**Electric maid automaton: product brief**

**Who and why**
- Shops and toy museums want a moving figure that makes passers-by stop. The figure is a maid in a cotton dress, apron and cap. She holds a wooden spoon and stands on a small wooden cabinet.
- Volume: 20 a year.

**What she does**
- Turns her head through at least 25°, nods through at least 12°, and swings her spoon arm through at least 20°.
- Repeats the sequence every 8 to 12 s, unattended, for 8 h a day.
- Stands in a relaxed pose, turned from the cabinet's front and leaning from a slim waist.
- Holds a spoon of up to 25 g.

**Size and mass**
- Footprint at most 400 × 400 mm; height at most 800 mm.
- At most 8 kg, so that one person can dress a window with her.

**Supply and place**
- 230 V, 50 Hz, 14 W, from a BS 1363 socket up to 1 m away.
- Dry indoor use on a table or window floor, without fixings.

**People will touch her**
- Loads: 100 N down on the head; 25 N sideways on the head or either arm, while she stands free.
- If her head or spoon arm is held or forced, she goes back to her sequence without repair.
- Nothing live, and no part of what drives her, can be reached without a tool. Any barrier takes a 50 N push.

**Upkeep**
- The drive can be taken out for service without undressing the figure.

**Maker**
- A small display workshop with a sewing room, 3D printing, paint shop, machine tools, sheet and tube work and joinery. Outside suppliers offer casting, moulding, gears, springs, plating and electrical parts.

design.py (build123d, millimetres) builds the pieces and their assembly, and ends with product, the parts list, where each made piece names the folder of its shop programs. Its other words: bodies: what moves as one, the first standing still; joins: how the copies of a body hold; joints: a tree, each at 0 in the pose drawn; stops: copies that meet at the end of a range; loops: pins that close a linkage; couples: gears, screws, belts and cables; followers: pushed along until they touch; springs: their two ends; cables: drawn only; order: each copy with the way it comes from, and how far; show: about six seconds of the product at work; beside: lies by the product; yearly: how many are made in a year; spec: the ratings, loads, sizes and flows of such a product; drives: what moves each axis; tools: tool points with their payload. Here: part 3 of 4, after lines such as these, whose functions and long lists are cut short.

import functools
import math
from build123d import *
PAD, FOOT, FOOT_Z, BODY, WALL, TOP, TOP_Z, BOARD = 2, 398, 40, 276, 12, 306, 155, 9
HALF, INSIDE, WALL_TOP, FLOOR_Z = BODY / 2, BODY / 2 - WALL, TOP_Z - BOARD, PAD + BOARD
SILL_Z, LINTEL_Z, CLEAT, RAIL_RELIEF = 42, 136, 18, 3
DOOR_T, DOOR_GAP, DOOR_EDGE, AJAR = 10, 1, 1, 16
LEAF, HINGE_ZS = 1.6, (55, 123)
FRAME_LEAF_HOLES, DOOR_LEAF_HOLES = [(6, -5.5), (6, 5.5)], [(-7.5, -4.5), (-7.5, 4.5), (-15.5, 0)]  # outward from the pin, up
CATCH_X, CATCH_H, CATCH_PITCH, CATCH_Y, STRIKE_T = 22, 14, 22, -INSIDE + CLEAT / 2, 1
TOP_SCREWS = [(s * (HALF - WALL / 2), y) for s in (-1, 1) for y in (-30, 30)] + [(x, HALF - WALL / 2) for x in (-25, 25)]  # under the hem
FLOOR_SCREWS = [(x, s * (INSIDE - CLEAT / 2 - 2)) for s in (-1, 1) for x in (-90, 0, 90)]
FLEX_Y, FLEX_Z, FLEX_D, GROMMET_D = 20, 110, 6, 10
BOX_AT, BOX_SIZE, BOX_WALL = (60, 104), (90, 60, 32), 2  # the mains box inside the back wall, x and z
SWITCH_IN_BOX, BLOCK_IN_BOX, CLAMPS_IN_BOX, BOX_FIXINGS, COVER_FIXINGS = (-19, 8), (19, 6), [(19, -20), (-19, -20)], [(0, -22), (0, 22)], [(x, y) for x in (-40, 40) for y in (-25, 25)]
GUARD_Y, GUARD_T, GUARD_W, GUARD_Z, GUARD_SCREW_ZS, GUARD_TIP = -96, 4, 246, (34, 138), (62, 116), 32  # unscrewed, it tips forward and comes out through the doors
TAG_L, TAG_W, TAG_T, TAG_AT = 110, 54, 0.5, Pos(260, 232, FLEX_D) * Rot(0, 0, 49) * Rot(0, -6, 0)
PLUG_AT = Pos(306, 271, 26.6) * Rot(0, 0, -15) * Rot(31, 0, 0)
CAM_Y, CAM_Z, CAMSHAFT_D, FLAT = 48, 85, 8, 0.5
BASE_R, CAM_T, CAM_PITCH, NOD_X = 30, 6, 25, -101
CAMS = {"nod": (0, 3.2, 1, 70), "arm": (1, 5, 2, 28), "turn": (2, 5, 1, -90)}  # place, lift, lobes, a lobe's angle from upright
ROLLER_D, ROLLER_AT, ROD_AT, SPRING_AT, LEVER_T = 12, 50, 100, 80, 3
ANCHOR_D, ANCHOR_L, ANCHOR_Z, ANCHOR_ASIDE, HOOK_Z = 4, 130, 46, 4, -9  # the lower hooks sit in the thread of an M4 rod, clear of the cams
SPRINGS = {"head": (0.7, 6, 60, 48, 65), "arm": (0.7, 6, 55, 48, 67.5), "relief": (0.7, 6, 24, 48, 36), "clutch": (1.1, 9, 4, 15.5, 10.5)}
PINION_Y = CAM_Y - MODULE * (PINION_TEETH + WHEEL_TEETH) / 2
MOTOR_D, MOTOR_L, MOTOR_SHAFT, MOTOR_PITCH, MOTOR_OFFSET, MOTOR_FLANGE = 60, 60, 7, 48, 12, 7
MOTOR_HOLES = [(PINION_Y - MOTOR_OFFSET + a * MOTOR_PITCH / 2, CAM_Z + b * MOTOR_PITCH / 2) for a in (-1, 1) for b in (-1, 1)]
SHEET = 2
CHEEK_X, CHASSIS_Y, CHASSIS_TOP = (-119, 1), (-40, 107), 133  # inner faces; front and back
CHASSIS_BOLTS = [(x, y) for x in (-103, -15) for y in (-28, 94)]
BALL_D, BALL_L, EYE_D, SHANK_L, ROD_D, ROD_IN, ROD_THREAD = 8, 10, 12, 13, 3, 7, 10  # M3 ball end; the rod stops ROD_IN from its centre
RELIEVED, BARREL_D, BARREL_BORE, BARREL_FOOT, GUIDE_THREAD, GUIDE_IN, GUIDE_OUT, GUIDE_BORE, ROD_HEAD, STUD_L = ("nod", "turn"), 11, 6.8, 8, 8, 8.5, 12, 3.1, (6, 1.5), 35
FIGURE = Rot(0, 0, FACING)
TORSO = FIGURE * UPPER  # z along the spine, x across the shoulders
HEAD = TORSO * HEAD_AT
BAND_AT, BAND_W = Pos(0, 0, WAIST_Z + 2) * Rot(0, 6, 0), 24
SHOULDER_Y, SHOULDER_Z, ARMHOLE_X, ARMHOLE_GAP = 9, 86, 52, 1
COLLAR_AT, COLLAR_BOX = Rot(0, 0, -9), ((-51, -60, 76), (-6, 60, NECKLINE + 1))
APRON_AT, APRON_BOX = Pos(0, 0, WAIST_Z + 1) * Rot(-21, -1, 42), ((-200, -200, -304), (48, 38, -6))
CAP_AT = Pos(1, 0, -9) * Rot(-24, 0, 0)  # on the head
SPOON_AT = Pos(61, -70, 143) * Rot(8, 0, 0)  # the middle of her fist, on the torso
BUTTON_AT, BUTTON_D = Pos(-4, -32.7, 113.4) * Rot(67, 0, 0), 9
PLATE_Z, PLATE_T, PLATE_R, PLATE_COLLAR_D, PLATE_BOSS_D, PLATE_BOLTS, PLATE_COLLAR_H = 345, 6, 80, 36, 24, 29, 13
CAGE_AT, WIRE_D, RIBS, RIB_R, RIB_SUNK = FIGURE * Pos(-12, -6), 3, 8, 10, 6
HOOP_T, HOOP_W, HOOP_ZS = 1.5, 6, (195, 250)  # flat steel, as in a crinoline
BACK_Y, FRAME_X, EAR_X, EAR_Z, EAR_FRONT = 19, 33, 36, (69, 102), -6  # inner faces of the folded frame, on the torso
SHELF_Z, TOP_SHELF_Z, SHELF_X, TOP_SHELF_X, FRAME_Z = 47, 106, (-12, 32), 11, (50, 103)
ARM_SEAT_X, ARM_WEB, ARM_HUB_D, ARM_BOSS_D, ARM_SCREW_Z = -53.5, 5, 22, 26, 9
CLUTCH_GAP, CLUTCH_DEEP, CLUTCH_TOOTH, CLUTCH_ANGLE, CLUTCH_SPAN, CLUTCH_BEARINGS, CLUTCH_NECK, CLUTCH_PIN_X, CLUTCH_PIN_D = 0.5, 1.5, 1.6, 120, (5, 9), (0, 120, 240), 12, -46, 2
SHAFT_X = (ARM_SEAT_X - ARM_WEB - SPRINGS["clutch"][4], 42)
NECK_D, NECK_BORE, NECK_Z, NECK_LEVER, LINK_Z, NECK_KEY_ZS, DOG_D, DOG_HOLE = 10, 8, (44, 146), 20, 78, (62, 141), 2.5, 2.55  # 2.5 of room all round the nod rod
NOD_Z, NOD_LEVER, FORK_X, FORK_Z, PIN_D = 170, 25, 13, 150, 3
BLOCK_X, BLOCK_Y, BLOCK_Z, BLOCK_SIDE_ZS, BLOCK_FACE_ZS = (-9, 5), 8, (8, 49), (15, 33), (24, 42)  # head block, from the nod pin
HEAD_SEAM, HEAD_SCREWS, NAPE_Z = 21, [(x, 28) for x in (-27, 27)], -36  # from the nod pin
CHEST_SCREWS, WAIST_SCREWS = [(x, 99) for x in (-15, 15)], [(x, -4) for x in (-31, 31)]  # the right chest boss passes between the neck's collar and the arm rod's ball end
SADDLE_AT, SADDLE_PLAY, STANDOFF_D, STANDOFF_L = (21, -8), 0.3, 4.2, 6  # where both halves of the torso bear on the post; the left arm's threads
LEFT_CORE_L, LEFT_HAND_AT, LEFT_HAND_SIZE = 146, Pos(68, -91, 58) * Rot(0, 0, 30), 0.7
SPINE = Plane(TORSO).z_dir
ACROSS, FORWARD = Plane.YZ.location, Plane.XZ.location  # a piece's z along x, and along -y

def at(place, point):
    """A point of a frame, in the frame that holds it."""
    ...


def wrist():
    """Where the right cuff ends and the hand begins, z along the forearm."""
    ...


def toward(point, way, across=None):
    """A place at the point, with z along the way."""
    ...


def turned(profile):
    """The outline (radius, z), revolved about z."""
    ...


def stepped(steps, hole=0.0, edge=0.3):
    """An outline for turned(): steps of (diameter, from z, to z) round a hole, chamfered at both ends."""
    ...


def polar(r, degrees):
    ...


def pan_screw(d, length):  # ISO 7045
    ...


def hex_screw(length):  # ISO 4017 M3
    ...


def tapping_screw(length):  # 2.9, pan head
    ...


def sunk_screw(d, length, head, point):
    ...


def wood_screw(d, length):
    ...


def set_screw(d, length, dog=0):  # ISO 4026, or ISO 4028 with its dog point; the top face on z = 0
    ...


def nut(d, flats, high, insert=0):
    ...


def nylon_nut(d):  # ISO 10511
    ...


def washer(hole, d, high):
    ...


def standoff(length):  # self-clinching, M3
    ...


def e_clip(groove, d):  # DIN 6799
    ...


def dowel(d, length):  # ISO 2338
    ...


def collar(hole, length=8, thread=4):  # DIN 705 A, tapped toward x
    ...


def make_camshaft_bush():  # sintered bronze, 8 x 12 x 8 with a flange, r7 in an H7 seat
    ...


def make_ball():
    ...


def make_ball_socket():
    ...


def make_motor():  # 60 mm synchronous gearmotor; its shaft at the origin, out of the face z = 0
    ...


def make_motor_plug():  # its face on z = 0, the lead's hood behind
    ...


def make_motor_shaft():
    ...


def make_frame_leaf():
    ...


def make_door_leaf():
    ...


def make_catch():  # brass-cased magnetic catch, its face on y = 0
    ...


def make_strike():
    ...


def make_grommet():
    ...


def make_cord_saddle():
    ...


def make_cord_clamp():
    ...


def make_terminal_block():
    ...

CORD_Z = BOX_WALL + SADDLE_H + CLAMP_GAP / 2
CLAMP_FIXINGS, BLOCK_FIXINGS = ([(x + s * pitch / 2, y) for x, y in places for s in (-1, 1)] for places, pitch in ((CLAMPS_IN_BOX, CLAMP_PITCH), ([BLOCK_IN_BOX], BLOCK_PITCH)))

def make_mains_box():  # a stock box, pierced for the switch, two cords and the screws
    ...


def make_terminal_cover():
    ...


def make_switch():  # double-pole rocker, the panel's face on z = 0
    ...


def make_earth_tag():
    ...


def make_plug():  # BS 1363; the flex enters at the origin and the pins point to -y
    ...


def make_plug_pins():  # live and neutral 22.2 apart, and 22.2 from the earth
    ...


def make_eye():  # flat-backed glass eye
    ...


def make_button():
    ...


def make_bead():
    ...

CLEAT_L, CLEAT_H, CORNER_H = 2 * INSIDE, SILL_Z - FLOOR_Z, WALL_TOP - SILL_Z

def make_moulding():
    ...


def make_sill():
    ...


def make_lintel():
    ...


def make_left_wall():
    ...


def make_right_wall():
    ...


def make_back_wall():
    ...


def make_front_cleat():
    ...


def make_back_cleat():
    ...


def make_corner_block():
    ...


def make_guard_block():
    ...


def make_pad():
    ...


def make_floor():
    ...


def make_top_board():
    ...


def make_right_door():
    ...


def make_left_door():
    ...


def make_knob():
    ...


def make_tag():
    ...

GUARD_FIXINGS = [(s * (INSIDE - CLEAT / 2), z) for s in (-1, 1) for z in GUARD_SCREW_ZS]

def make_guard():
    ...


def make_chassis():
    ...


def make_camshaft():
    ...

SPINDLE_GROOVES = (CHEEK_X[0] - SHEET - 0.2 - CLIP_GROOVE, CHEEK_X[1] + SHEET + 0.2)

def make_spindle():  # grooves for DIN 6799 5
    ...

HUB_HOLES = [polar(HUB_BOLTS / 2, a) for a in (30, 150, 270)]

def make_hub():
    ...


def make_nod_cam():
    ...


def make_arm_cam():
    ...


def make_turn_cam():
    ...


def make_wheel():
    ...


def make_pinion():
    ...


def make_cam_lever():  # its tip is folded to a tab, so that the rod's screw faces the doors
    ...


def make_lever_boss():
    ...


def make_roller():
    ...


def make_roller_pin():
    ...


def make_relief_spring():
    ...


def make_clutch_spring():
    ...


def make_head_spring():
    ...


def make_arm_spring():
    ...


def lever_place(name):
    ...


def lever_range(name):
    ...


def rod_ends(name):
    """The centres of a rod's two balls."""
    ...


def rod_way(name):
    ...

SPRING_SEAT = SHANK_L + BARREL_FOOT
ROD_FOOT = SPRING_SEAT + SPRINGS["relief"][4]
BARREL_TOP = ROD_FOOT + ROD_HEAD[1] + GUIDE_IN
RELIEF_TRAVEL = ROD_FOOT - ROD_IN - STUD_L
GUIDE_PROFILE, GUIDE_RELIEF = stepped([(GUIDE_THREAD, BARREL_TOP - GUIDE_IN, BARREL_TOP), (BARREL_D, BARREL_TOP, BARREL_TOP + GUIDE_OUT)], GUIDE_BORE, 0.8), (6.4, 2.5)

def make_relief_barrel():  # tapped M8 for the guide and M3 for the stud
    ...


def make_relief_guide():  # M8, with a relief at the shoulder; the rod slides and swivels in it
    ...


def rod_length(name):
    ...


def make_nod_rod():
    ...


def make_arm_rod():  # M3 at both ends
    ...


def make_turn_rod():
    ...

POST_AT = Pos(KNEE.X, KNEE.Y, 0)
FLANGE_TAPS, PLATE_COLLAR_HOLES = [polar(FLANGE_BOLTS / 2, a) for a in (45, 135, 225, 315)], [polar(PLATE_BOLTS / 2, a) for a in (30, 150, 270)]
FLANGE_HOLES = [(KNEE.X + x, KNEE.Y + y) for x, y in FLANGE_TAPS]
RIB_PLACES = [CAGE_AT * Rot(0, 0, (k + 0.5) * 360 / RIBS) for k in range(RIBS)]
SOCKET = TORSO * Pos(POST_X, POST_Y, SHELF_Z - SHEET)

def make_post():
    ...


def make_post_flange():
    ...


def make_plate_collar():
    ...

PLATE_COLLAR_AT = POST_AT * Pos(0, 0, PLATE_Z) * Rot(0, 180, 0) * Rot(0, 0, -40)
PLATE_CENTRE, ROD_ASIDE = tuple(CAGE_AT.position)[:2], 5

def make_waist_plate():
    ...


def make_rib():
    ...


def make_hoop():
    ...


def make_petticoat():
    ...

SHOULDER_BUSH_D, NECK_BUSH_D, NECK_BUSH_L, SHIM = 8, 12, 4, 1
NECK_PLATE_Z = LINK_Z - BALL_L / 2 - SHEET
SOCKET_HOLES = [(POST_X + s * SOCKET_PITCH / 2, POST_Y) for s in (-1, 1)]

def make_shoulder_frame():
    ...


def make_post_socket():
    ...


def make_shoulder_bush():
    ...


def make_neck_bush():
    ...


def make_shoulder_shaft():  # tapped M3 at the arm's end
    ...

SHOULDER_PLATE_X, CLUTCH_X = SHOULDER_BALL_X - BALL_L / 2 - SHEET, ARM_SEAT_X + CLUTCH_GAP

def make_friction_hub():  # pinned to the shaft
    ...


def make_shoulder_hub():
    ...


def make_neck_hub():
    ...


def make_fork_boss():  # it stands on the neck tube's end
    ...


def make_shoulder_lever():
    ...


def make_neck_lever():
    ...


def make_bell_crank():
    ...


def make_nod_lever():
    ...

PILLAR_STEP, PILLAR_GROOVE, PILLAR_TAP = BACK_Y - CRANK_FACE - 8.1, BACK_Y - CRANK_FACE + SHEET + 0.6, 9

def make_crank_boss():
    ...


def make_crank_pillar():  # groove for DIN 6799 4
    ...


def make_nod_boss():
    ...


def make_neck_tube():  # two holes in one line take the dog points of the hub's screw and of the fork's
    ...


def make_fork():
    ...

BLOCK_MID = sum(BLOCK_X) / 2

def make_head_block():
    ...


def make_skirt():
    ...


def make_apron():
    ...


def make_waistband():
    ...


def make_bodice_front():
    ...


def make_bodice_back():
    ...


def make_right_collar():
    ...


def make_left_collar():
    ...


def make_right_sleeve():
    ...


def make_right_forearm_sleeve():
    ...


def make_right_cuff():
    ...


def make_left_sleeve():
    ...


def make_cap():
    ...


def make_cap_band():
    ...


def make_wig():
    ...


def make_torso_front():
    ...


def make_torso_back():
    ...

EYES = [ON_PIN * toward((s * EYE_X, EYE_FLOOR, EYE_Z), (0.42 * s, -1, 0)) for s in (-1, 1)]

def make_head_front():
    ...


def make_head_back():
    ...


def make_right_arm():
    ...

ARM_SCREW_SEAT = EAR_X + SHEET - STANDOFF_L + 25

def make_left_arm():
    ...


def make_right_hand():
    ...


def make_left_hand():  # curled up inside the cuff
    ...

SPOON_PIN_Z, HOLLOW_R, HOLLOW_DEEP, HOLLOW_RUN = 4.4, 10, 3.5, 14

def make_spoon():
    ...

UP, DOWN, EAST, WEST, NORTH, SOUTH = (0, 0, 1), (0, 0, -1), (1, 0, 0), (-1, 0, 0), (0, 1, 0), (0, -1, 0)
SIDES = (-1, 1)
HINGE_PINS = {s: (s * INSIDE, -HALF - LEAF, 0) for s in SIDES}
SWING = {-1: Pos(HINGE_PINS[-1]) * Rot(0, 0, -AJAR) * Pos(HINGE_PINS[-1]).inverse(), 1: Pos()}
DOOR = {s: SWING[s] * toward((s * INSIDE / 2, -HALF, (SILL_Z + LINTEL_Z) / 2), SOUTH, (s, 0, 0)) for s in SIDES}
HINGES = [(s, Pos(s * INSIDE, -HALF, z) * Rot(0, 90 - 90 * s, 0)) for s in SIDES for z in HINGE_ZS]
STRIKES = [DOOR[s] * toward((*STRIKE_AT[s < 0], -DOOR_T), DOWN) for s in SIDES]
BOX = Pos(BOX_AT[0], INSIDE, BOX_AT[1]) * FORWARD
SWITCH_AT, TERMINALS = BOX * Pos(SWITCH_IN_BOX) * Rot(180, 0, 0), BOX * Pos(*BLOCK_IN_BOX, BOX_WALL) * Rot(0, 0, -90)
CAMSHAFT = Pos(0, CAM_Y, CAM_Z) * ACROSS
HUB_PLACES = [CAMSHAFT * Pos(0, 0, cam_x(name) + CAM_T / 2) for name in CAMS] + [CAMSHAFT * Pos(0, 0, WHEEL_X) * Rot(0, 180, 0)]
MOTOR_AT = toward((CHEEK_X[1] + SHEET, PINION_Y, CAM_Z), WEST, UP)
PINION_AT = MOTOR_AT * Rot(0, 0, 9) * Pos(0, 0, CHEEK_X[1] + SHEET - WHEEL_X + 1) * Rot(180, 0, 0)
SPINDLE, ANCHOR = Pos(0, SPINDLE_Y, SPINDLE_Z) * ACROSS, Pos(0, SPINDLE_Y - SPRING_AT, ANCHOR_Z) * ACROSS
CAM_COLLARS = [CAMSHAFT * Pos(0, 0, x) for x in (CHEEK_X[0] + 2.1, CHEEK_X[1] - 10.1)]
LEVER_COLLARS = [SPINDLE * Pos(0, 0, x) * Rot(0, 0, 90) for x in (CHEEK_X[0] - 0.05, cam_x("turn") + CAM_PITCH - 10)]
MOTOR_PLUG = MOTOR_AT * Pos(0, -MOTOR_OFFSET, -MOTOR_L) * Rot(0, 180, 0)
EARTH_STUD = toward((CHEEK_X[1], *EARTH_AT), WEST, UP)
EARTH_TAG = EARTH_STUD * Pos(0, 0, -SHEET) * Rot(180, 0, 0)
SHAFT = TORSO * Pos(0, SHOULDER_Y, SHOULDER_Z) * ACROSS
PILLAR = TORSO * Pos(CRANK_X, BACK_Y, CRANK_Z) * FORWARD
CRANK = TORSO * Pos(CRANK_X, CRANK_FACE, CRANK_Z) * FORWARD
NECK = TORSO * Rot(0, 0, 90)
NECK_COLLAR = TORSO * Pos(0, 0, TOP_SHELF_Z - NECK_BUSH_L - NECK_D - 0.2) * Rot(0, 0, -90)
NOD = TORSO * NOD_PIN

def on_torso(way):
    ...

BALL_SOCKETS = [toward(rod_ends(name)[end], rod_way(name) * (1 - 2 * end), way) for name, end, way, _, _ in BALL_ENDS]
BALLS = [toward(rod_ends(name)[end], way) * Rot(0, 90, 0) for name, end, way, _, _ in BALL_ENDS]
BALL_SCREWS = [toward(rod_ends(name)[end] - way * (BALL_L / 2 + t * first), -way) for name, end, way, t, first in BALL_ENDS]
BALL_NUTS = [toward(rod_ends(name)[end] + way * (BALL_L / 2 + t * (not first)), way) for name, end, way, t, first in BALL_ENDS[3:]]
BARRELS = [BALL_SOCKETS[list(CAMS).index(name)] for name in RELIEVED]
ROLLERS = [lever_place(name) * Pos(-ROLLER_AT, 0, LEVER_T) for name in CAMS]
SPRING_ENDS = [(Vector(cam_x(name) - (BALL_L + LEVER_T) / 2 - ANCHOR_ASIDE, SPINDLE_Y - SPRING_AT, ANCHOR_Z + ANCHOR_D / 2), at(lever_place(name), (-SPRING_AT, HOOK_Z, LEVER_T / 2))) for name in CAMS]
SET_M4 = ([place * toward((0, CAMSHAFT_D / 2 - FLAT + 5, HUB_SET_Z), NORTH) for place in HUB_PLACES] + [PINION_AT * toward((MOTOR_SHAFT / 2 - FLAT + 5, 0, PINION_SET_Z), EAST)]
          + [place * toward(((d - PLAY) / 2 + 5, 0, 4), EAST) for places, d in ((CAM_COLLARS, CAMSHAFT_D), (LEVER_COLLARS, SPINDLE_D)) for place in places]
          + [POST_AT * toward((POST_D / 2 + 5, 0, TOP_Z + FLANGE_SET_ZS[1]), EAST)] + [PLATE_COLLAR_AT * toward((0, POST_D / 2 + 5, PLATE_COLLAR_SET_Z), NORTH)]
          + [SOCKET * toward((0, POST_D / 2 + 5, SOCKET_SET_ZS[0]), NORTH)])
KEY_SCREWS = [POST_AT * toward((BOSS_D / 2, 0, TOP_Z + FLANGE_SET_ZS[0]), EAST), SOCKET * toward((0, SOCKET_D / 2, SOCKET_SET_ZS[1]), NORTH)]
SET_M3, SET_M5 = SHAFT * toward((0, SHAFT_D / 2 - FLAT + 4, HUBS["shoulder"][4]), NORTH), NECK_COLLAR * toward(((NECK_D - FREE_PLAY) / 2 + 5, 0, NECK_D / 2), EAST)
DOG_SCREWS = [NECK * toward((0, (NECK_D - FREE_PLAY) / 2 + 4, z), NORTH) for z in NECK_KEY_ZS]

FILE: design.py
CORD = [at(TORSO, p) for p in ((101, -62, 30), (107, -61, 18), (116, -60, -2))]


def spring_place(ends, name):
    a, b = ends
    return toward((a + b) / 2 - (b - a).normalized() * SPRINGS[name][4] / 2, b - a)


def along_rod(name, length):
    a, b = rod_ends(name)
    return toward((a + b) / 2 - rod_way(name) * length / 2, rod_way(name))


if __name__ == "__main__":
    moulding, corner_block, guard_block, pad, frame_leaf, door_leaf, knob, catch, strike = make_moulding(), make_corner_block(), make_guard_block(), make_pad(), make_frame_leaf(), make_door_leaf(), make_knob(), make_catch(), make_strike()
    camshaft_bush, cam_hub, cam_lever, lever_boss, roller, roller_pin = make_camshaft_bush(), make_hub(), make_cam_lever(), make_lever_boss(), make_roller(), make_roller_pin()
    head_spring, ball, ball_socket, rib, hoop, shoulder_bush, neck_bush, eye = make_head_spring(), make_ball(), make_ball_socket(), make_rib(), make_hoop(), make_shoulder_bush(), make_neck_bush(), make_eye()
    relief_barrel, relief_guide, relief_spring, cord_saddle, cord_clamp = make_relief_barrel(), make_relief_guide(), make_relief_spring(), make_cord_saddle(), make_cord_clamp()
    assembly = Compound(children=[
        Pos(-HALF, 0, 0) * ACROSS * make_left_wall(),  # Left wall-1
        Pos(INSIDE, 0, 0) * ACROSS * make_right_wall(),  # Right wall-1
        Pos(0, HALF, 0) * FORWARD * make_back_wall(),  # Back wall-1
        Pos(0, -HALF, PAD) * make_sill(),  # Sill-1
        Pos(0, -HALF, LINTEL_Z) * make_lintel(),  # Lintel-1
        Pos(0, CATCH_Y, FLOOR_Z) * Rot(0, 0, 180) * make_front_cleat(),  # Front cleat-1
        Pos(0, -CATCH_Y, FLOOR_Z) * make_back_cleat(),  # Back cleat-1
        *[Pos(s * (INSIDE - CLEAT / 2), INSIDE - CLEAT / 2, SILL_Z + CORNER_H / 2) * corner_block for s in SIDES],  # Corner block
        *[Pos(s * (INSIDE - CLEAT / 2), GUARD_Y + CLEAT / 2, SILL_Z + CORNER_H / 2) * guard_block for s in SIDES],  # Guard block
        *[Rot(0, 0, 90 * k) * Pos(0, HALF, 0) * moulding for k in range(4)],  # Moulding
        *[Rot(0, 0, 90 * k) * Pos(FOOT / 2 - 13, FOOT / 2 - 13, 0) * pad for k in range(4)],  # Pad
        Pos(0, 0, PAD) * make_floor(),  # Floor-1
        *[toward((x, y, PAD), DOWN) * wood_screw(3, 25) for x, y in FLOOR_SCREWS],  # Floor screw
        Pos(0, 0, WALL_TOP) * make_top_board(),  # Top board-1
        *[Pos(x, y, TOP_Z) * wood_screw(3, 25) for x, y in TOP_SCREWS],  # Top screw
        DOOR[-1] * make_left_door(),  # Left door-1
        DOOR[1] * make_right_door(),  # Right door-1
        *[DOOR[s] * knob for s in SIDES],  # Knob
        *[DOOR[s] * toward((0, 0, -DOOR_T), DOWN) * pan_screw(3, 16) for s in SIDES],  # Knob screw
        *[place * frame_leaf for s, place in HINGES],  # Frame leaf
        *[SWING[s] * place * door_leaf for s, place in HINGES],  # Door leaf
        *[place * toward((x, -LEAF, z), SOUTH) * wood_screw(2, 12) for s, place in HINGES for x, z in FRAME_LEAF_HOLES],  # Frame leaf screw
        *[SWING[s] * place * toward((x, -LEAF, z), SOUTH) * wood_screw(2, 8) for s, place in HINGES for x, z in DOOR_LEAF_HOLES],  # Door leaf screw
        *[place * strike for place in STRIKES],  # Strike
        *[place * Pos(0, 0, STRIKE_T) * wood_screw(2, 6) for place in STRIKES],  # Strike screw
        *[Pos(s * CATCH_X, -HALF + DOOR_T + STRIKE_T, SILL_Z) * catch for s in SIDES],  # Catch
        *[Pos(s * CATCH_X + k * CATCH_PITCH / 2, CATCH_Y, SILL_Z + 1.5) * tapping_screw(9.5) for s in SIDES for k in SIDES],  # Catch screw
        Pos(0, GUARD_Y, 0) * FORWARD * make_guard(),  # Guard-1
        *[toward((x, GUARD_Y - GUARD_T, z), SOUTH) * tapping_screw(13) for x, z in GUARD_FIXINGS],  # Guard screw
        make_chassis(),  # Chassis-1
        *[toward((x, y, PAD), DOWN) * sunk_screw(4, 16, 9, False) for x, y in CHASSIS_BOLTS],  # Chassis bolt
        *[Pos(x, y, FLOOR_Z + SHEET) * nylon_nut(4) for x, y in CHASSIS_BOLTS],  # Chassis nut
        *[toward((x, CAM_Y, CAM_Z), way) * camshaft_bush for x, way in zip(CHEEK_X, (EAST, WEST))],  # Camshaft bush
        CAMSHAFT * make_camshaft(),  # Camshaft-1
        *[place * collar(8) for place in CAM_COLLARS],  # Collar 8
        *[place * cam_hub for place in HUB_PLACES],  # Hub
        HUB_PLACES[0] * Pos(0, 0, -CAM_T) * make_nod_cam(),  # Nod cam-1
        HUB_PLACES[1] * Pos(0, 0, -CAM_T) * make_arm_cam(),  # Arm cam-1
        HUB_PLACES[2] * Pos(0, 0, -CAM_T) * make_turn_cam(),  # Turn cam-1
        HUB_PLACES[3] * Pos(0, 0, -CAM_T) * make_wheel(),  # Wheel-1
        *[place * toward((x, y, -CAM_T), DOWN) * pan_screw(3, 12) for place in HUB_PLACES for x, y in HUB_HOLES],  # Hub screw
        MOTOR_AT * make_motor(),  # Motor-1
        MOTOR_AT * Rot(0, 0, 9) * make_motor_shaft(),  # Motor shaft-1
        *[toward((CHEEK_X[1], y, z), WEST) * pan_screw(4, 8) for y, z in MOTOR_HOLES],  # Motor screw
        PINION_AT * make_pinion(),  # Pinion-1
        SPINDLE * make_spindle(),  # Spindle-1
        *[SPINDLE * Pos(0, 0, z + 0.025) * Rot(0, 0, -90) * e_clip(5, 11) for z in SPINDLE_GROOVES],  # Spindle clip
        ANCHOR * Pos(0, 0, (sum(CHEEK_X) + ANCHOR_L) / 2 + 1) * turned(stepped([(ANCHOR_D, -ANCHOR_L, 0)])),  # Anchor rod-1
        *[ANCHOR * toward((0, 0, x), way) * nut(4, 7, 3.2) for x, way in ((CHEEK_X[1], DOWN), (CHEEK_X[1] + SHEET, UP))],  # Anchor nut
        *[place * collar(6) for place in LEVER_COLLARS],  # Collar 6
        *[lever_place(name) * cam_lever for name in CAMS],  # Cam lever
        *[lever_place(name) * lever_boss for name in CAMS],  # Lever boss
        *[place * roller for place in ROLLERS],  # Roller
        *[place * roller_pin for place in ROLLERS],  # Roller pin
        *[place * Pos(0, 0, BALL_L) * hex_screw(18) for place in ROLLERS],  # Roller screw
        *[place * toward((0, 0, -LEVER_T), DOWN) * nylon_nut(3) for place in ROLLERS],  # Roller nut
        *[spring_place(ends, "head") * head_spring for ends in SPRING_ENDS[::2]],  # Head spring
        spring_place(SPRING_ENDS[1], "arm") * make_arm_spring(),  # Arm spring-1
        *[place * ball for place in BALLS],  # Ball
        *[place * ball_socket for place in BALL_SOCKETS],  # Ball socket
        *[place * pan_screw(3, 16) for place in BALL_SCREWS[:3]],  # Lever screw
        *[place * hex_screw(16) for place in BALL_SCREWS[3:]],  # Ball screw
        *[place * nylon_nut(3) for place in BALL_NUTS],  # Ball nut
        BARRELS[0] * Pos(0, 0, ROD_FOOT) * make_nod_rod(),  # Nod rod-1
        along_rod("arm", rod_length("arm")) * make_arm_rod(),  # Arm rod-1
        BARRELS[1] * Pos(0, 0, ROD_FOOT) * make_turn_rod(),  # Turn rod-1
        *[place * relief_barrel for place in BARRELS],  # Relief barrel
        *[place * relief_guide for place in BARRELS],  # Relief guide
        *[place * Pos(0, 0, SPRING_SEAT) * relief_spring for place in BARRELS],  # Relief spring
        *[place * Pos(0, 0, ROD_IN + STUD_L) * turned(stepped([(ROD_D, -STUD_L, 0)])) for place in BARRELS],  # Relief stud
        along_rod("link", rod_length("link")) * Rot(180, 0, 0) * turned(stepped([(ROD_D, -rod_length("link"), 0)])),  # Link stud-1
        *[BALL_SOCKETS[k] * Pos(0, 0, SHANK_L) * nut(3, 5.5, 1.5) for k in (3, 4, 5, 6, 1)],  # Lock nut
        *[place * set_screw(4, 5) for place in SET_M4],  # Set screw M4
        SET_M3 * set_screw(3, 4),  # Set screw M3-1
        SET_M5 * set_screw(5, 5),  # Set screw M5-1
        *[place * set_screw(4, 5, 1) for place in DOG_SCREWS],  # Dog screw
        *[place * pan_screw(4, 8) for place in KEY_SCREWS],  # Key screw
        Pos(INSIDE, FLEX_Y, FLEX_Z) * ACROSS * make_grommet(),  # Grommet-1
        BOX * make_mains_box(),  # Mains box-1
        *[BOX * Pos(x, y, BOX_WALL) * tapping_screw(9.5) for x, y in BOX_FIXINGS],  # Box screw
        *[BOX * Pos(x, y, BOX_WALL) * cord_saddle for x, y in CLAMPS_IN_BOX],  # Cord saddle

        *[BOX * Pos(x, y, 2 * CORD_Z - BOX_WALL) * Rot(180, 0, 0) * cord_clamp for x, y in CLAMPS_IN_BOX],  # Cord clamp
        *[BOX * Pos(x, y, 2 * CORD_Z - BOX_WALL) * tapping_screw(19) for x, y in CLAMP_FIXINGS],  # Clamp screw
        TERMINALS * make_terminal_block(),  # Terminal block-1
        *[BOX * Pos(x, y, BOX_WALL + 8) * tapping_screw(19) for x, y in BLOCK_FIXINGS],  # Terminal screw
        BOX * Pos(0, 0, BOX_SIZE[2] - BOX_WALL) * make_terminal_cover(),  # Terminal cover-1
        *[BOX * Pos(x, y, BOX_SIZE[2]) * tapping_screw(9.5) for x, y in COVER_FIXINGS],  # Cover screw
        SWITCH_AT * make_switch(),  # Switch-1
        MOTOR_PLUG * make_motor_plug(),  # Motor plug-1
        EARTH_STUD * pan_screw(4, 10),  # Earth stud-1
        EARTH_TAG * make_earth_tag(),  # Earth tag-1
        EARTH_TAG * Pos(0, 0, 0.8) * nylon_nut(4),  # Earth nut-1
        PLUG_AT * make_plug(),  # Plug-1
        PLUG_AT * make_plug_pins(),  # Plug pins-1
        TAG_AT * make_tag(),  # Tag-1
        POST_AT * Pos(0, 0, TOP_Z) * make_post_flange(),  # Post flange-1
        *[toward((x, y, WALL_TOP - 0.8), DOWN) * pan_screw(4, 16) for x, y in FLANGE_HOLES],  # Flange bolt
        *[Pos(x, y, WALL_TOP - 0.8) * washer(4.3, 9, 0.8) for x, y in FLANGE_HOLES],  # Flange washer
        POST_AT * make_post(),  # Post-1
        PLATE_COLLAR_AT * make_plate_collar(),  # Plate collar-1
        Pos(0, 0, PLATE_Z) * make_waist_plate(),  # Waist plate-1
        *[PLATE_COLLAR_AT * toward((x, y, -PLATE_T), DOWN) * pan_screw(3, 10) for x, y in PLATE_COLLAR_HOLES],  # Plate screw
        *[place * rib for place in RIB_PLACES],  # Rib
        *[CAGE_AT * Pos(0, 0, z) * hoop for z in HOOP_ZS],  # Hoop
        CAGE_AT * make_petticoat(),  # Petticoat-1
        TORSO * make_shoulder_frame(),  # Shoulder frame-1
        SOCKET * make_post_socket(),  # Post socket-1
        *[TORSO * Pos(x, y, SHELF_Z) * pan_screw(3, 8) for x, y in SOCKET_HOLES],  # Socket screw
        *[SHAFT * toward((0, 0, s * EAR_X), (0, 0, -s)) * shoulder_bush for s in SIDES],  # Shoulder bush
        *[TORSO * toward((0, 0, z), way) * neck_bush for z, way in ((SHELF_Z, UP), (TOP_SHELF_Z, DOWN))],  # Neck bush
        *[TORSO * toward((EAR_X + SHEET, SHOULDER_Y, SHOULDER_Z + s * ARM_SCREW_Z), WEST) * standoff(STANDOFF_L) for s in SIDES],  # Standoff
        SHAFT * make_shoulder_shaft(),  # Shoulder shaft-1
        SHAFT * make_shoulder_hub(),  # Shoulder hub-1
        SHAFT * Pos(0, 0, SHOULDER_PLATE_X) * make_shoulder_lever(),  # Shoulder lever-1
        SHAFT * make_friction_hub(),  # Friction hub-1
        SHAFT * toward((0, -CLUTCH_NECK / 2, CLUTCH_PIN_X), NORTH) * dowel(CLUTCH_PIN_D, CLUTCH_NECK),  # Clutch pin-1
        SHAFT * Pos(0, 0, SHAFT_X[0]) * make_clutch_spring(),  # Clutch spring-1
        SHAFT * toward((0, 0, SHAFT_X[0]), DOWN) * washer(3.2, 9, 1),  # End washer-1
        SHAFT * toward((0, 0, SHAFT_X[0] - 1), DOWN) * pan_screw(3, 8),  # End screw-1
        PILLAR * make_crank_pillar(),  # Crank pillar-1
        PILLAR * toward((0, 0, -SHEET), DOWN) * pan_screw(4, 8),  # Pillar screw-1
        PILLAR * Pos(0, 0, PILLAR_GROOVE + 0.025) * Rot(0, 0, 180) * e_clip(4, 9),  # Pillar clip-1
        CRANK * make_crank_boss(),  # Crank boss-1
        CRANK * make_bell_crank(),  # Bell crank-1
        NECK * make_neck_tube(),  # Neck tube-1
        TORSO * Pos(0, 0, SHELF_Z + NECK_BUSH_L) * washer(NECK_D + 0.1, 16, SHIM),  # Thrust washer-1
        NECK_COLLAR * collar(NECK_D, NECK_D, 5),  # Collar 10-1
        NECK * make_neck_hub(),  # Neck hub-1
        NECK * make_fork_boss(),  # Fork boss-1
        TORSO * Pos(0, 0, NECK_PLATE_Z) * make_neck_lever(),  # Neck lever-1
        TORSO * make_fork(),  # Fork-1
        NOD * toward((-FORK_X - SHEET, 0, 0), EAST) * dowel(PIN_D, 2 * (FORK_X + SHEET)),  # Nod pin-1
        NOD * ACROSS * make_nod_boss(),  # Nod boss-1
        NOD * ACROSS * Pos(0, 0, BALL_L / 2) * make_nod_lever(),  # Nod lever-1
        NOD * make_head_block(),  # Head block-1
        *[NOD * toward((BALL_L / 2 + SHEET, 0, z), EAST) * tapping_screw(9.5) for z in BLOCK_SIDE_ZS],  # Block screw
        NOD * make_head_front(),  # Head front-1
        *[NOD * toward((BLOCK_MID, BLOCK_Y, z), NORTH) * tapping_screw(25) for z in BLOCK_FACE_ZS],  # Face screw
        *[NOD * place * eye for place in EYES],  # Eye
        NOD * make_head_back(),  # Head back-1
        *[NOD * toward((x, HEAD_SEAM + 3, z), NORTH) * tapping_screw(9.5) for x, z in HEAD_SCREWS],  # Head screw
        HEAD * make_wig(),  # Wig-1
        HEAD * CAP_AT * make_cap(),  # Cap-1
        HEAD * CAP_AT * make_cap_band(),  # Cap band-1
        TORSO * make_torso_front(),  # Torso front-1
        TORSO * make_torso_back(),  # Torso back-1
        *[TORSO * toward((x, y + 3, z), NORTH) * tapping_screw(length) for places, y, length in ((CHEST_SCREWS, BACK_Y + SHEET, 13), (WAIST_SCREWS, SHOULDER_Y, 13)) for x, z in places],  # Torso screw
        TORSO * make_right_arm(),  # Right arm-1
        TORSO * make_left_arm(),  # Left arm-1
        *[TORSO * toward((ARM_SCREW_SEAT, SHOULDER_Y, SHOULDER_Z + s * ARM_SCREW_Z), EAST) * pan_screw(3, 25) for s in SIDES],  # Arm screw
        TORSO * SPOON_AT * make_right_hand(),  # Right hand-1
        TORSO * LEFT_HAND_AT * make_left_hand(),  # Left hand-1
        TORSO * SPOON_AT * make_spoon(),  # Spoon-1
        TORSO * SPOON_AT * toward((0, 13, SPOON_PIN_Z), SOUTH) * dowel(2, 24),  # Spoon pin-1
        FIGURE * make_skirt(),  # Skirt-1
        FIGURE * APRON_AT * make_apron(),  # Apron-1
        FIGURE * BAND_AT * make_waistband(),  # Waistband-1
        TORSO * make_bodice_front(),  # Bodice front-1
        TORSO * make_bodice_back(),  # Bodice back-1
        TORSO * COLLAR_AT * make_right_collar(),  # Right collar-1
        TORSO * COLLAR_AT.inverse() * make_left_collar(),  # Left collar-1
        TORSO * BUTTON_AT * make_button(),  # Button-1
        TORSO * make_right_sleeve(),  # Right sleeve-1
        TORSO * make_right_forearm_sleeve(),  # Right forearm sleeve-1
        TORSO * wrist() * make_right_cuff(),  # Right cuff-1
        TORSO * make_left_sleeve(),  # Left sleeve-1
        toward(CORD[2], CORD[2] - CORD[1]) * make_bead(),  # Bead-1
    ])


# ---------------------------------------------------------------- product
def some(piece, *numbers):
    return [f"{piece}-{k}" for k in numbers]


def first(piece, count):
    return some(piece, *range(1, count + 1))


def one(*pieces):
    return [f"{piece}-1" for piece in pieces]


def put(copies, way=UP, travel=40, **more):
    return {"put": [copies] if isinstance(copies, str) else copies, "from": list(way), "travel": travel, **more}


def each(piece, numbers, places, travel=20):
    """Screws and the like, each along its own axis."""
    return [put(f"{piece}-{k}", Plane(place).z_dir, travel) for k, place in zip(numbers, places)]


def group(name, steps, way=UP, travel=40, **more):
    return [{"group": name, "steps": steps}, put("@" + name, way, travel, **more)]


def cable(d, finish, points, start=None, end=None):
    points = [Vector(p) for p in points]
    ways = [(b - p).normalized() + (p - a).normalized() for a, p, b in zip(points, points[1:], points[2:])]
    ways = [Vector(start or points[1] - points[0]), *ways, Vector(end or points[-1] - points[-2])]
    return {"d": d, "finish": finish, "through": [["frame", list(p), list(w.normalized())] for p, w in zip(points, ways)]}


def made(material, finish, *names):
    return {name: {"folder": name.lower().replace(" ", "_"), "material": material, "finish": finish} for name in names}


def bought(what, *names, **more):
    return {name: {"bought": what, **more} for name in names}


def tapped(d, start, end, male=False):
    return {"male": male, "d": d, "pitch": {3: 0.5, 4: 0.7, 5: 0.8, 8: 1.25}[d], "from": list(start), "to": list(end)}


OAK, BLUE, CREAM, SKIN = "#a8703a varnish", "#1f6cc0 fabric", "#f1e2cf fabric", "#c08a58 paint"
PIECES = {
    **made("plywood", OAK, "Left wall", "Right wall", "Back wall", "Top board"),
    **made("plywood", "plywood", "Floor", "Waist plate"),
    **made("oak", OAK, "Sill", "Lintel", "Moulding", "Left door", "Right door"),
    **made("beech", "#6a4424 varnish", "Front cleat"),
    **made("beech", "beech", "Back cleat", "Corner block", "Guard block", "Head block"),
    **made("beech", "#9c6a38 varnish", "Spoon"),
    **made("felt", "#2f4a35 felt", "Pad"),
    **made("card", "#d6a870 card", "Tag"),
    **made("brass C360", "#4a3a28 paint", "Knob"),
    **made("plywood", "black paint", "Guard"),
    **made("steel DC01", "zinc steel", "Chassis"),
    **made("mild steel S235", "zinc steel", "Shoulder frame"),
    **made("mild steel S235", "steel", "Cam lever", "Nod lever", "Fork", "Post", "Rib", "Hoop", "Nod rod", "Arm rod", "Turn rod"),
    **made("free-cutting steel 11SMnPb30", "steel", "Camshaft", "Spindle", "Roller pin", "Post flange", "Plate collar", "Post socket", "Crank pillar"),
    **made("steel C45", "steel", "Shoulder shaft"),
    **made("structural steel S355", "steel", "Neck tube"),
    **made("acetal (POM)", "white plastic", "Nod cam", "Arm cam", "Turn cam", "Wheel"),
    **made("brass C360", "brass", "Hub", "Pinion", "Lever boss", "Roller", "Shoulder bush", "Neck bush", "Shoulder hub", "Friction hub", "Neck hub", "Crank boss", "Nod boss", "Fork boss", "Relief barrel", "Relief guide"),
    **made("brass C260", "brass", "Shoulder lever", "Neck lever", "Bell crank"),
    **made("spring steel", "steel", "Head spring", "Arm spring", "Relief spring", "Clutch spring"),
    **made("PA12", SKIN, "Head front", "Head back", "Right hand", "Left hand"),
    **made("PA12", "#1f5aa0 paint", "Torso front", "Torso back", "Right arm", "Left arm"),
    **made("fabric", BLUE, "Skirt", "Bodice front", "Bodice back", "Right sleeve", "Right forearm sleeve", "Right cuff", "Left sleeve"),
    **made("fabric", CREAM, "Apron", "Waistband", "Right collar", "Left collar", "Cap", "Cap band", "Petticoat"),
    **bought("WOOD 3x25", "Floor screw", "Top screw"),
    **bought("WOOD 2x12", "Frame leaf screw", finish="blackened steel"),
    **bought("WOOD 2x8", "Door leaf screw", finish="blackened steel"),
    **bought("WOOD 2x6", "Strike screw"),
    **bought("TAPPING 2.9x9.5", "Catch screw", "Box screw", "Cover screw", "Block screw", "Head screw"),
    **bought("TAPPING 2.9x13", "Torso screw", "Guard screw"),
    **bought("TAPPING 2.9x19", "Terminal screw", "Clamp screw"),
    **bought("TAPPING 2.9x25", "Face screw"),
    **bought("ISO7045 M3x8", "Socket screw", "End screw"),
    **bought("ISO7045 M3x10", "Plate screw"),
    **bought("ISO7045 M3x12", "Hub screw"),
    **bought("ISO7045 M3x16", "Knob screw", "Lever screw"),
    **bought("ISO4017 M3x16", "Ball screw"),
    **bought("ISO4017 M3x18", "Roller screw"),
    **bought("ISO7045 M3x25", "Arm screw"),
    **bought("ISO7045 M4x8", "Motor screw", "Pillar screw", "Key screw"),
    **bought("ISO7045 M4x10", "Earth stud"),
    **bought("ISO7045 M4x16", "Flange bolt"),
    **bought("ISO10642 M4x16", "Chassis bolt"),
    **bought("ISO4026 M4x5", "Set screw M4"),
    **bought("ISO4026 M3x4", "Set screw M3"),
    **bought("ISO4026 M5x5", "Set screw M5"),
    **bought("dog-point set screw ISO 4028 M4 x 5", "Dog screw", material="steel", finish="blackened steel", grams=0.3, threads=[tapped(4, (0, 0, -4), (0, 0, 0), True)]),
    **bought("ISO10511 M3", "Roller nut", "Ball nut"),
    **bought("ISO4035 M3", "Lock nut"),
    **bought("ISO4032 M4", "Anchor nut"),
    **bought("ISO10511 M4", "Chassis nut", "Earth nut"),
    **bought("STANDOFF M3x6", "Standoff"),
    **bought("thick washer DIN 7349, 3.2 x 9 x 1", "End washer", material="steel", finish="zinc steel", grams=0.4),
    **bought("ISO7089 M4", "Flange washer"),
    **bought("shim ring DIN 988, 10 x 16 x 1", "Thrust washer", material="steel", finish="steel", grams=1),
    **bought("DIN6799 5", "Spindle clip"),
    **bought("DIN6799 4", "Pillar clip"),
    **bought("ISO2338 2x12", "Clutch pin"),
    **bought("ISO2338 3x30", "Nod pin"),
    **bought("ISO2338 2x24", "Spoon pin"),
    **bought("ROD M3x14", "Link stud"),
    **bought("ROD M3x35", "Relief stud"),
    **bought("ROD M4x130", "Anchor rod"),
    **bought("shaft collar DIN 705 A10", "Collar 10", material="steel", finish="zinc steel", grams=17, threads=[tapped(5, (10, 0, 5), (5, 0, 5))]),
    **bought("shaft collar DIN 705 A8", "Collar 8", material="steel", finish="zinc steel", grams=9, threads=[tapped(4, (8, 0, 4), (4, 0, 4))]),
    **bought("shaft collar DIN 705 A6", "Collar 6", material="steel", finish="zinc steel", grams=5, threads=[tapped(4, (6, 0, 4), (3, 0, 4))]),
    **bought("flanged sintered bronze bush 8 x 12 x 8", "Camshaft bush", material="sintered bronze", finish="bronze", grams=5),
    **bought("ball rod end M3", "Ball", material="brass", finish="brass", grams=2),
    **bought("ball rod end M3", "Ball socket", material="PA6", finish="black plastic", grams=1, threads=[tapped(3, (0, 0, SHANK_L), (0, 0, ROD_IN - 1.5))]),
    **bought("synchronous gear motor 230 V 50 Hz 14 W, 15 rpm, 0.4 N m, one-way, with thermal cut-out and three-pole socket", "Motor", material="steel", finish="zinc steel", grams=480,
             threads=[tapped(4, (z - CAM_Z, y - PINION_Y, 0), (z - CAM_Z, y - PINION_Y, -MOTOR_FLANGE)) for y, z in MOTOR_HOLES]),
    **bought("synchronous gear motor 230 V 50 Hz 14 W, 15 rpm, 0.4 N m, one-way, with thermal cut-out and three-pole socket", "Motor shaft", material="steel", finish="steel", grams=11),
    **bought("ornamental cabinet hinge 18 x 34", "Frame leaf", "Door leaf", material="steel", finish="#4a3a28 paint", grams=3),
    **bought("brass magnetic cabinet catch", "Catch", material="brass", finish="#4a3a28 paint", grams=9),
    **bought("steel strike plate 12", "Strike", material="steel", finish="zinc steel", grams=1),
    **bought("rubber grommet 6 x 10 x 12", "Grommet", material="rubber", finish="#5a3a22 rubber", grams=1),
    **bought("two-part nylon cord clamp for 5 to 7 mm flex", "Cord saddle", "Cord clamp", material="PA6 V0", finish="white plastic", grams=1),
    **bought("terminal block, 3 ways, 250 V 6 A", "Terminal block", material="PA6 V0", finish="white plastic", grams=9),
    **bought("flame-retardant ABS box 90 x 60 x 32 with lid", "Mains box", material="ABS V0", finish="grey plastic", grams=30),
    **bought("flame-retardant ABS box 90 x 60 x 32 with lid", "Terminal cover", material="ABS V0", finish="grey plastic", grams=11),
    **bought("keyed three-pole plug with latch and cord hood, 250 V 6 A", "Motor plug", material="PA6 V0", finish="white plastic", grams=5),
    **bought("double-pole rocker switch 250 V 6 A, snap-in", "Switch", material="PA6 V0", finish="black plastic", grams=6),
    **bought("ring terminal M4", "Earth tag", material="brass", finish="tin", grams=1),
    **bought("BS 1363 mains plug 250 V with 3 A fuse", "Plug", material="bakelite", finish="white plastic", grams=30),
    **bought("BS 1363 mains plug 250 V with 3 A fuse", "Plug pins", material="brass", finish="brass", grams=18),
    **bought("mohair doll's wig, size 11", "Wig", material="felt", finish="#b98b48 fabric", grams=30),
    **bought("flat-backed glass doll's eye 15", "Eye", material="glass", finish="#4a2e18 plastic", grams=1),
    **bought("flat-backed glass button 9", "Button", material="glass", finish="#d8d8a8 plastic", grams=1),
    **bought("glass bead 4.5", "Bead", material="glass", finish="#4a3028 plastic", grams=0.2),
}
# threads that the made pieces are to get
for name in CAMS:
    PIECES[f"{name.capitalize()} rod"]["threads"] = [tapped(ROD_D, (0, 0, z), (0, 0, z + ROD_THREAD), True) for z in (0, rod_length(name) - ROD_THREAD)[name in RELIEVED:]]
PIECES["Relief barrel"]["threads"] = [tapped(GUIDE_THREAD, (0, 0, BARREL_TOP), (0, 0, BARREL_TOP - GUIDE_IN - 2)), tapped(ROD_D, (0, 0, SHANK_L), (0, 0, SPRING_SEAT))]
PIECES["Relief guide"]["threads"] = [tapped(GUIDE_THREAD, (0, 0, BARREL_TOP - GUIDE_IN), (0, 0, BARREL_TOP - GUIDE_RELIEF[1]), True)]

NAMES = list(CAMS)
LEVER_SPRINGS = ["Head spring-1", "Arm spring-1", "Head spring-2"]
BALL_SCREW = lambda k: f"Lever screw-{k}" if k <= 3 else f"Ball screw-{k - 3}"
BALL_SET = lambda k: [f"Ball-{k}", BALL_SCREW(k), *[f"Ball nut-{k - 3}"] * (k > 3)]
DOOR_SET = lambda k, name: [f"{name}-1", f"Knob-{k}", f"Knob screw-{k}", f"Strike-{k}", f"Strike screw-{k}", *some("Door leaf", 2 * k - 1, 2 * k), *some("Door leaf screw", *range(6 * k - 5, 6 * k + 1))]
BODIES = {
    "frame": [],
    "left door": DOOR_SET(1, "Left door"),
    "right door": DOOR_SET(2, "Right door"),
    "camshaft": [*one("Camshaft", "Nod cam", "Arm cam", "Turn cam", "Wheel"), *first("Hub", 4), *first("Hub screw", 12), *first("Collar 8", 2), *some("Set screw M4", 1, 2, 3, 4, 6, 7)],
    "motor shaft": [*one("Motor shaft", "Pinion"), "Set screw M4-5"],
    **{f"{name} cam lever": [*(f"{piece}-{k}" for piece in ("Cam lever", "Lever boss", "Roller pin", "Roller screw", "Roller nut")), *BALL_SET(k)] for k, name in enumerate(NAMES, 1)},
    **{f"{name} roller": [f"Roller-{k}"] for k, name in enumerate(NAMES, 1)},
    **{f"{name} rod": [f"{name.capitalize()} rod-1", f"Lock nut-{k}", f"Ball socket-{k + 3}", *["Lock nut-5", "Ball socket-2"] * (name not in RELIEVED)] for k, name in enumerate(NAMES, 1)},
    **{f"{name} barrel": [*(f"Relief {piece}-{k}" for piece in ("barrel", "guide", "stud")), f"Ball socket-{NAMES.index(name) + 1}"] for k, name in enumerate(RELIEVED, 1)},
    # the arm is keyed to its shaft by the clutch's teeth, and is listed as one body with it
    "right arm": [*one("Shoulder shaft", "Shoulder hub", "Shoulder lever", "Friction hub", "Clutch pin", "Clutch spring", "End washer", "End screw", "Set screw M3", "Right arm", "Right hand", "Spoon", "Spoon pin",
                       "Right sleeve", "Right forearm sleeve", "Right cuff"), *BALL_SET(5)],
    "bell crank": [*one("Crank boss", "Bell crank"), *BALL_SET(6), *BALL_SET(7)],
    "link rod": ["Link stud-1", "Lock nut-4", *some("Ball socket", 7, 8)],
    "neck": [*one("Neck tube", "Neck hub", "Neck lever", "Fork boss", "Fork", "Nod pin", "Collar 10", "Set screw M5"), *first("Dog screw", 2), *BALL_SET(8)],
    "head": [*one("Nod boss", "Nod lever", "Head block", "Head front", "Head back", "Wig", "Cap", "Cap band"), *first("Block screw", 2), *first("Face screw", 2), *first("Head screw", 2), *first("Eye", 2), *BALL_SET(4)],
}

# Set screws, key screws, lever screws, relief guides and studs and the shoulder's end screw go in with thread-locker. Cloth is glued in spots only, so that it peels back from the screws.
JOINS = [
    *([a, b, "glue"] for a in one("Left wall", "Right wall") for b in one("Back wall", "Sill", "Lintel")),
    ["Front cleat-1", "Sill-1", "glue"], ["Back cleat-1", "Back wall-1", "glue"],
    *([f"Corner block-{k}", wall, "glue"] for k, side in enumerate(one("Left wall", "Right wall"), 1) for wall in (side, "Back wall-1")),
    ["Guard block-1", "Left wall-1", "glue"], ["Guard block-2", "Right wall-1", "glue"],
    *([f"Moulding-{k}", wall, "glue"] for k, wall in enumerate(one("Back wall", "Left wall", "Sill", "Right wall"), 1)),
    *([f"Pad-{k}", f"Moulding-{k}", "glue"] for k in range(1, 5)),
    ["Grommet-1", "Right wall-1", "snap"], ["Switch-1", "Mains box-1", "snap"], ["Motor plug-1", "Motor-1", "snap"],
    *([bush, "Chassis-1", "press"] for bush in first("Camshaft bush", 2)),
    # the standoffs are clinched into the bare frame: their heads sink into the sheet, and are not drawn
    *([piece, "Shoulder frame-1", "press"] for piece in first("Standoff", 2)),
    *([bush, "Shoulder frame-1", "glue"] for bush in first("Shoulder bush", 2) + first("Neck bush", 2)),  # retaining compound
    ["Nod pin-1", "Fork-1", "press"], ["Clutch pin-1", "Shoulder shaft-1", "press"], ["Clutch pin-1", "Friction hub-1", "press"],
    # silver solder; each hoop's ends are butted and soldered too, and it is drawn as a closed ring
    *([f"Cam lever-{k}", f"Lever boss-{k}", "solder"] for k in (1, 2, 3)),
    *([a + "-1", b + "-1", "solder"] for a, b in (("Shoulder lever", "Shoulder hub"), ("Neck lever", "Neck hub"), ("Bell crank", "Crank boss"), ("Nod lever", "Nod boss"), ("Fork", "Fork boss"))),
    *([rib, hoop, "solder"] for rib in first("Rib", RIBS) for hoop in first("Hoop", 2)),
    *([rib, "Top board-1", "glue"] for rib in first("Rib", RIBS)),
    *([eye, "Head front-1", "glue"] for eye in first("Eye", 2)),
    ["Spoon pin-1", "Spoon-1", "glue"],
    *([a + "-1", b + "-1", "glue"] for a, b in (("Right hand", "Right arm"), ("Left hand", "Left arm"), ("Wig", "Head back"), ("Petticoat", "Waist plate"), ("Skirt", "Top board"), ("Bodice front", "Torso front"),
                                                ("Bodice back", "Torso back"), ("Right sleeve", "Right arm"), ("Right forearm sleeve", "Right arm"), ("Left sleeve", "Left arm"), ("Button", "Bodice front"))),
    *([a + "-1", b + "-1", "sew"] for a, b in (("Bodice front", "Bodice back"), ("Skirt", "Bodice front"), ("Skirt", "Bodice back"), ("Apron", "Skirt"), ("Waistband", "Apron"), ("Right collar", "Bodice front"),
                                               ("Left collar", "Bodice front"), ("Right sleeve", "Right forearm sleeve"), ("Right cuff", "Right forearm sleeve"), ("Cap", "Wig"), ("Cap band", "Cap"))),
]


def hinge(name, on, moves, point, axis, span=None, **more):
    return {"name": name, "type": "hinge", "on": on, "moves": moves, "at": list(point), "axis": list(axis), **({"range": span} if span else {}), **more}


RODS = {"nod": ("nod cam lever", "head"), "arm": ("arm cam lever", "right arm"), "turn": ("turn cam lever", "bell crank"), "link": ("bell crank", "neck")}  # what works each, and what it works
JOINTS = [
    hinge("camshaft", "frame", "camshaft", CAMSHAFT.position, EAST),
    hinge("motor", "frame", "motor shaft", MOTOR_AT.position, EAST),
    *(hinge(f"{name} cam lever", "frame", f"{name} cam lever", lever_place(name).position, EAST, lever_range(name)) for name in NAMES),
    *(hinge(f"{name} roller", f"{name} cam lever", f"{name} roller", place.position, EAST) for name, place in zip(NAMES, ROLLERS)),
    # the ranges are what the cams give; a hand can move head and arm on to STOPS, where the levers' toes land
    hinge("right shoulder", "frame", "right arm", SHAFT.position, on_torso(EAST), [-6.5, 17]),
    hinge("bell crank", "frame", "bell crank", CRANK.position, on_torso(NORTH), [-13, 14]),
    hinge("head turn", "frame", "neck", at(TORSO, (0, 0, TOP_SHELF_Z)), SPINE, [-14, 15.5]),
    hinge("head nod", "neck", "head", NOD.position, on_torso(EAST), [-9.8, 5.1]),
    *({"name": f"{name} rod", "type": "ball", "on": on, "moves": f"{name} rod", "at": list(rod_ends(name)[1]), "axis": list(rod_way(name)), "range": [-20, 20]} for name, (_, on) in RODS.items()),
    *({"name": f"{name} relief", "type": "slide", "on": f"{name} rod", "moves": f"{name} barrel", "at": list(at(place, (0, 0, BARREL_TOP))), "axis": list(rod_way(name)), "range": [0, RELIEF_TRAVEL]} for name, place in zip(RELIEVED, BARRELS)),
    hinge("left door", "frame", "left door", HINGE_PINS[-1], DOWN, [-AJAR, 180 - AJAR], holds_by="hand"),
    hinge("right door", "frame", "right door", HINGE_PINS[1], UP, [0, 180], holds_by="hand"),
]

LEFT, RIGHT, FRONT, BACK = on_torso(EAST), on_torso(WEST), on_torso(SOUTH), on_torso(NORTH)  # her own


def ball_end(k, *onward):
    """Screw and nut of a ball end in the figure; onward is the nut's way out of a tight place."""
    way = Plane(BALL_SCREWS[k - 1]).z_dir
    return [put(BALL_SCREW(k), way, 17), {"put": [f"Ball nut-{k - 3}"], "path": [list(move) for move in (way * -4.2, *onward)]}]


def set_screws(*numbers):
    return each("Set screw M4", numbers, [SET_M4[k - 1] for k in numbers], 8)


def rod_steps(k, name):
    """A rod is made up on the bench and let down from the waist; its screw goes in from the front. The nod rod gets its upper end once it has passed the neck."""
    way, n = rod_way(name), RELIEVED.index(name) + 1 if name in RELIEVED else 0
    foot = [put(f"Relief guide-{n}", way, 500), put(f"Relief spring-{n}", -way), put(f"Relief barrel-{n}", -way, 60), put(f"Relief stud-{n}", -way)] if n else [put("Lock nut-5", -way, 10)]
    top = [put(f"Lock nut-{k}", way, 10), put([f"Ball-{k + 3}", f"Ball socket-{k + 3}"], way, 10)] * (name != "nod")
    return [{"group": f"{name} rod", "steps": [put(f"{name.capitalize()} rod-1"), *foot, put([f"Ball-{k}", f"Ball socket-{k}"], -way, 10), *top]},
            {"put": [f"@{name} rod"], "path": [list(move) for move in (way * 50, Vector(SOUTH) * (ROD_ASIDE if name == "turn" else 1), way * 280)]}, *each("Lever screw", [k], [BALL_SCREWS[k - 1]], 160)]


def door_steps(k, side, name):
    out = Plane(DOOR[side]).z_dir
    return [*group(name, [put(f"{name.capitalize()}-1"), put(f"Knob-{k}", out), put(f"Knob screw-{k}", -out), put(f"Strike-{k}", -out), put(f"Strike screw-{k}", -out)], SOUTH, 60),
            *(put([f"Frame leaf-{n}", f"Door leaf-{n}"], SOUTH) for n in (2 * k - 1, 2 * k)),
            put(some("Frame leaf screw", *range(4 * k - 3, 4 * k + 1)), SOUTH), put(some("Door leaf screw", *range(6 * k - 5, 6 * k + 1)), out)]


def cam_steps(k, disc):
    way = -Plane(HUB_PLACES[k - 1]).z_dir
    return group(disc.lower(), [put(f"Hub-{k}"), put(f"{disc}-1", way), put(some("Hub screw", 3 * k - 2, 3 * k - 1, 3 * k), way)], NORTH, 100)


def lever_steps(k, name):
    return group(f"{name} lever", [put(f"Lever boss-{k}"), put(f"Cam lever-{k}", WEST), put(f"Roller-{k}", EAST), put(f"Roller pin-{k}", EAST), put(f"Roller screw-{k}", EAST), put(f"Roller nut-{k}", WEST)], UP, 60)


DRIVE_STEPS = [
    put("Chassis-1"), put("Camshaft bush-1", EAST, 10), put("Camshaft bush-2", WEST, 10),
    put("Earth stud-1", WEST, 12), put("Earth tag-1", EAST), put("Earth nut-1", EAST),
    put(one("Motor", "Motor shaft"), EAST, 40), put(first("Motor screw", 4), WEST, 12), put("Pinion-1", WEST, 20), *set_screws(5),
    put("Anchor nut-1", SOUTH, 80), put("Anchor rod-1", WEST, 140), put("Anchor nut-2", EAST, 10),
    *(step for k, disc in enumerate(("Nod cam", "Arm cam", "Turn cam", "Wheel"), 1) for step in cam_steps(k, disc)),
    put(first("Collar 8", 2), UP, 80), put("Camshaft-1", WEST, 140), *set_screws(1, 2, 3, 4, 6, 7),
    *(step for k, name in enumerate(NAMES, 1) for step in lever_steps(k, name)),
    put(first("Collar 6", 2)), put("Spindle-1", WEST, 140), put(first("Spindle clip", 2), UP, 10), *set_screws(8, 9), put(LEVER_SPRINGS, SOUTH, 80),
]
FLOOR_STEPS = [put("Floor-1"), *group("drive", DRIVE_STEPS), put(first("Chassis bolt", 4), DOWN), put(first("Chassis nut", 4), UP, 10)]
# The box is wired while the cabinet is still open above and below, and is shut last.
MAINS_STEPS = [
    put("Grommet-1", EAST, 20), *group("mains box", [put("Mains box-1"), put("Switch-1", NORTH)], SOUTH), put(first("Box screw", 2), SOUTH),
    put("Terminal block-1", SOUTH), put(first("Terminal screw", 2), SOUTH), put(first("Cord saddle", 2), SOUTH), put(first("Cord clamp", 2), SOUTH), put(first("Clamp screw", 4), SOUTH),
    put("Terminal cover-1", SOUTH), put(first("Cover screw", 4), SOUTH), put("Tag-1"), put(one("Plug", "Plug pins")),
]
# All soldering, clinching and pressing is done on loose pieces at the bench.
FORK_STEPS = [
    put("Fork boss-1"), put("Fork-1", SPINE), *group("nod lever", [put("Nod boss-1"), put("Nod lever-1", LEFT), put("Head block-1", RIGHT), put(first("Block screw", 2), LEFT)], SPINE), put("Nod pin-1", RIGHT),
]
SHOULDER_STEPS = [
    put("Shoulder frame-1"), put(first("Standoff", 2), LEFT, 10),
    put("Shoulder bush-1", LEFT, 8), put("Shoulder bush-2", RIGHT, 8), put("Neck bush-1", SPINE, 8), put("Neck bush-2", -SPINE, 8), put("Post socket-1", -SPINE), put(first("Socket screw", 2), SPINE, 12),
    put("Thrust washer-1", FRONT), *group("neck lever", [put("Neck hub-1"), put("Neck lever-1", SPINE)], FRONT), put("Collar 10-1", FRONT),
    put("Neck tube-1", SPINE, 120), put("Dog screw-1", RIGHT, 8), put("Set screw M5-1", FRONT, 8), *group("fork", FORK_STEPS, SPINE, 20), put("Dog screw-2", RIGHT, 8),
    *group("shoulder lever", [put("Shoulder hub-1"), put("Shoulder lever-1", LEFT)], FRONT),
    *group("shoulder shaft", [put("Shoulder shaft-1"), put("Friction hub-1", RIGHT), put("Clutch pin-1", SPINE, 14)], RIGHT, 120), put("Set screw M3-1", SPINE, 8),
    put("Crank pillar-1", FRONT, 50), put("Pillar screw-1", BACK),
    *group("bell crank", [put("Crank boss-1"), put("Bell crank-1", FRONT)], FRONT), put("Pillar clip-1", LEFT, 12),
    *group("link", [put("Link stud-1"), put("Lock nut-4", LEFT, 10), put(["Ball-7", "Ball socket-7"], LEFT, 10), put(["Ball-8", "Ball socket-8"], RIGHT, 10)], FRONT), *ball_end(7, SPINE * 70), *ball_end(8),
]
ORDER = [
    put("Back wall-1"), put(one("Left wall", "Right wall"), SOUTH), put(one("Sill", "Lintel"), SOUTH), put(one("Front cleat", "Back cleat"), DOWN, 50), put(first("Corner block", 2) + first("Guard block", 2), UP, 110),
    *(put(f"Moulding-{k}", way) for k, way in enumerate((NORTH, WEST, SOUTH, EAST), 1)), put(first("Pad", 4), DOWN, 10),
    put(first("Catch", 2), SOUTH), put(first("Catch screw", 4), UP, 15), *MAINS_STEPS,
    # For service the whole drive drops out again with the floor: guard, three lever screws, the motor's plug, six floor screws.
    *group("floor", FLOOR_STEPS, DOWN, 160), put(first("Floor screw", 6), DOWN), put("Motor plug-1", EAST, 15),
    *group("top", [put("Top board-1"), put("Post flange-1"), put(first("Flange washer", 4), DOWN), put(first("Flange bolt", 4), DOWN)]), put(first("Top screw", 6)),
    *group("cage", [put("Hoop-1"), put("Hoop-2"), *(put(f"Rib-{k}", -Plane(place).x_dir, 20) for k, place in enumerate(RIB_PLACES, 1))]),
    *group("post", [put("Post-1"), *group("waist plate", [put("Waist plate-1"), put("Plate collar-1", DOWN), put(first("Plate screw", 3))], DOWN, 240), *set_screws(11)], UP, 240), put("Key screw-1", EAST, 12), *set_screws(10),
    *(step for k, name in enumerate(NAMES, 1) for step in rod_steps(k, name)),
    {"put": ["Guard-1"], "turn": {"at": [0, GUARD_Y, SILL_Z], "axis": list(EAST), "angle": GUARD_TIP}, "path": [[0, *polar(30, 90 + GUARD_TIP)], list(Vector(SOUTH) * 80)]}, put(first("Guard screw", 4), SOUTH, 60),
    *door_steps(2, 1, "right door"), *door_steps(1, -1, "left door"),
    put("Petticoat-1", UP, 480), {"put": ["Skirt-1"], "path": [list(SPINE * 60), list(Vector(UP) * 420)]},
    put("Apron-1", Plane(FIGURE).y_dir * -1 + Vector(UP), 60), {"put": ["Waistband-1"], "in_place": "tied"},  # the band is open at the back, and drawn as a ring
    *group("shoulders", SHOULDER_STEPS, SPINE, 140), put("Key screw-2", BACK, 12), *set_screws(12),
    # the rods' lengths are set and locked here, at their upper ends, in the open
    *ball_end(5, FRONT * 40), {"put": ["Ball nut-3"], "path": [list(LEFT * 10), list(SPINE * 80)]}, put(BALL_SCREW(6), FRONT, 17),
    put("Lock nut-1", SPINE, 10), put(["Ball-4", "Ball socket-4"], SPINE, 10), *ball_end(4),
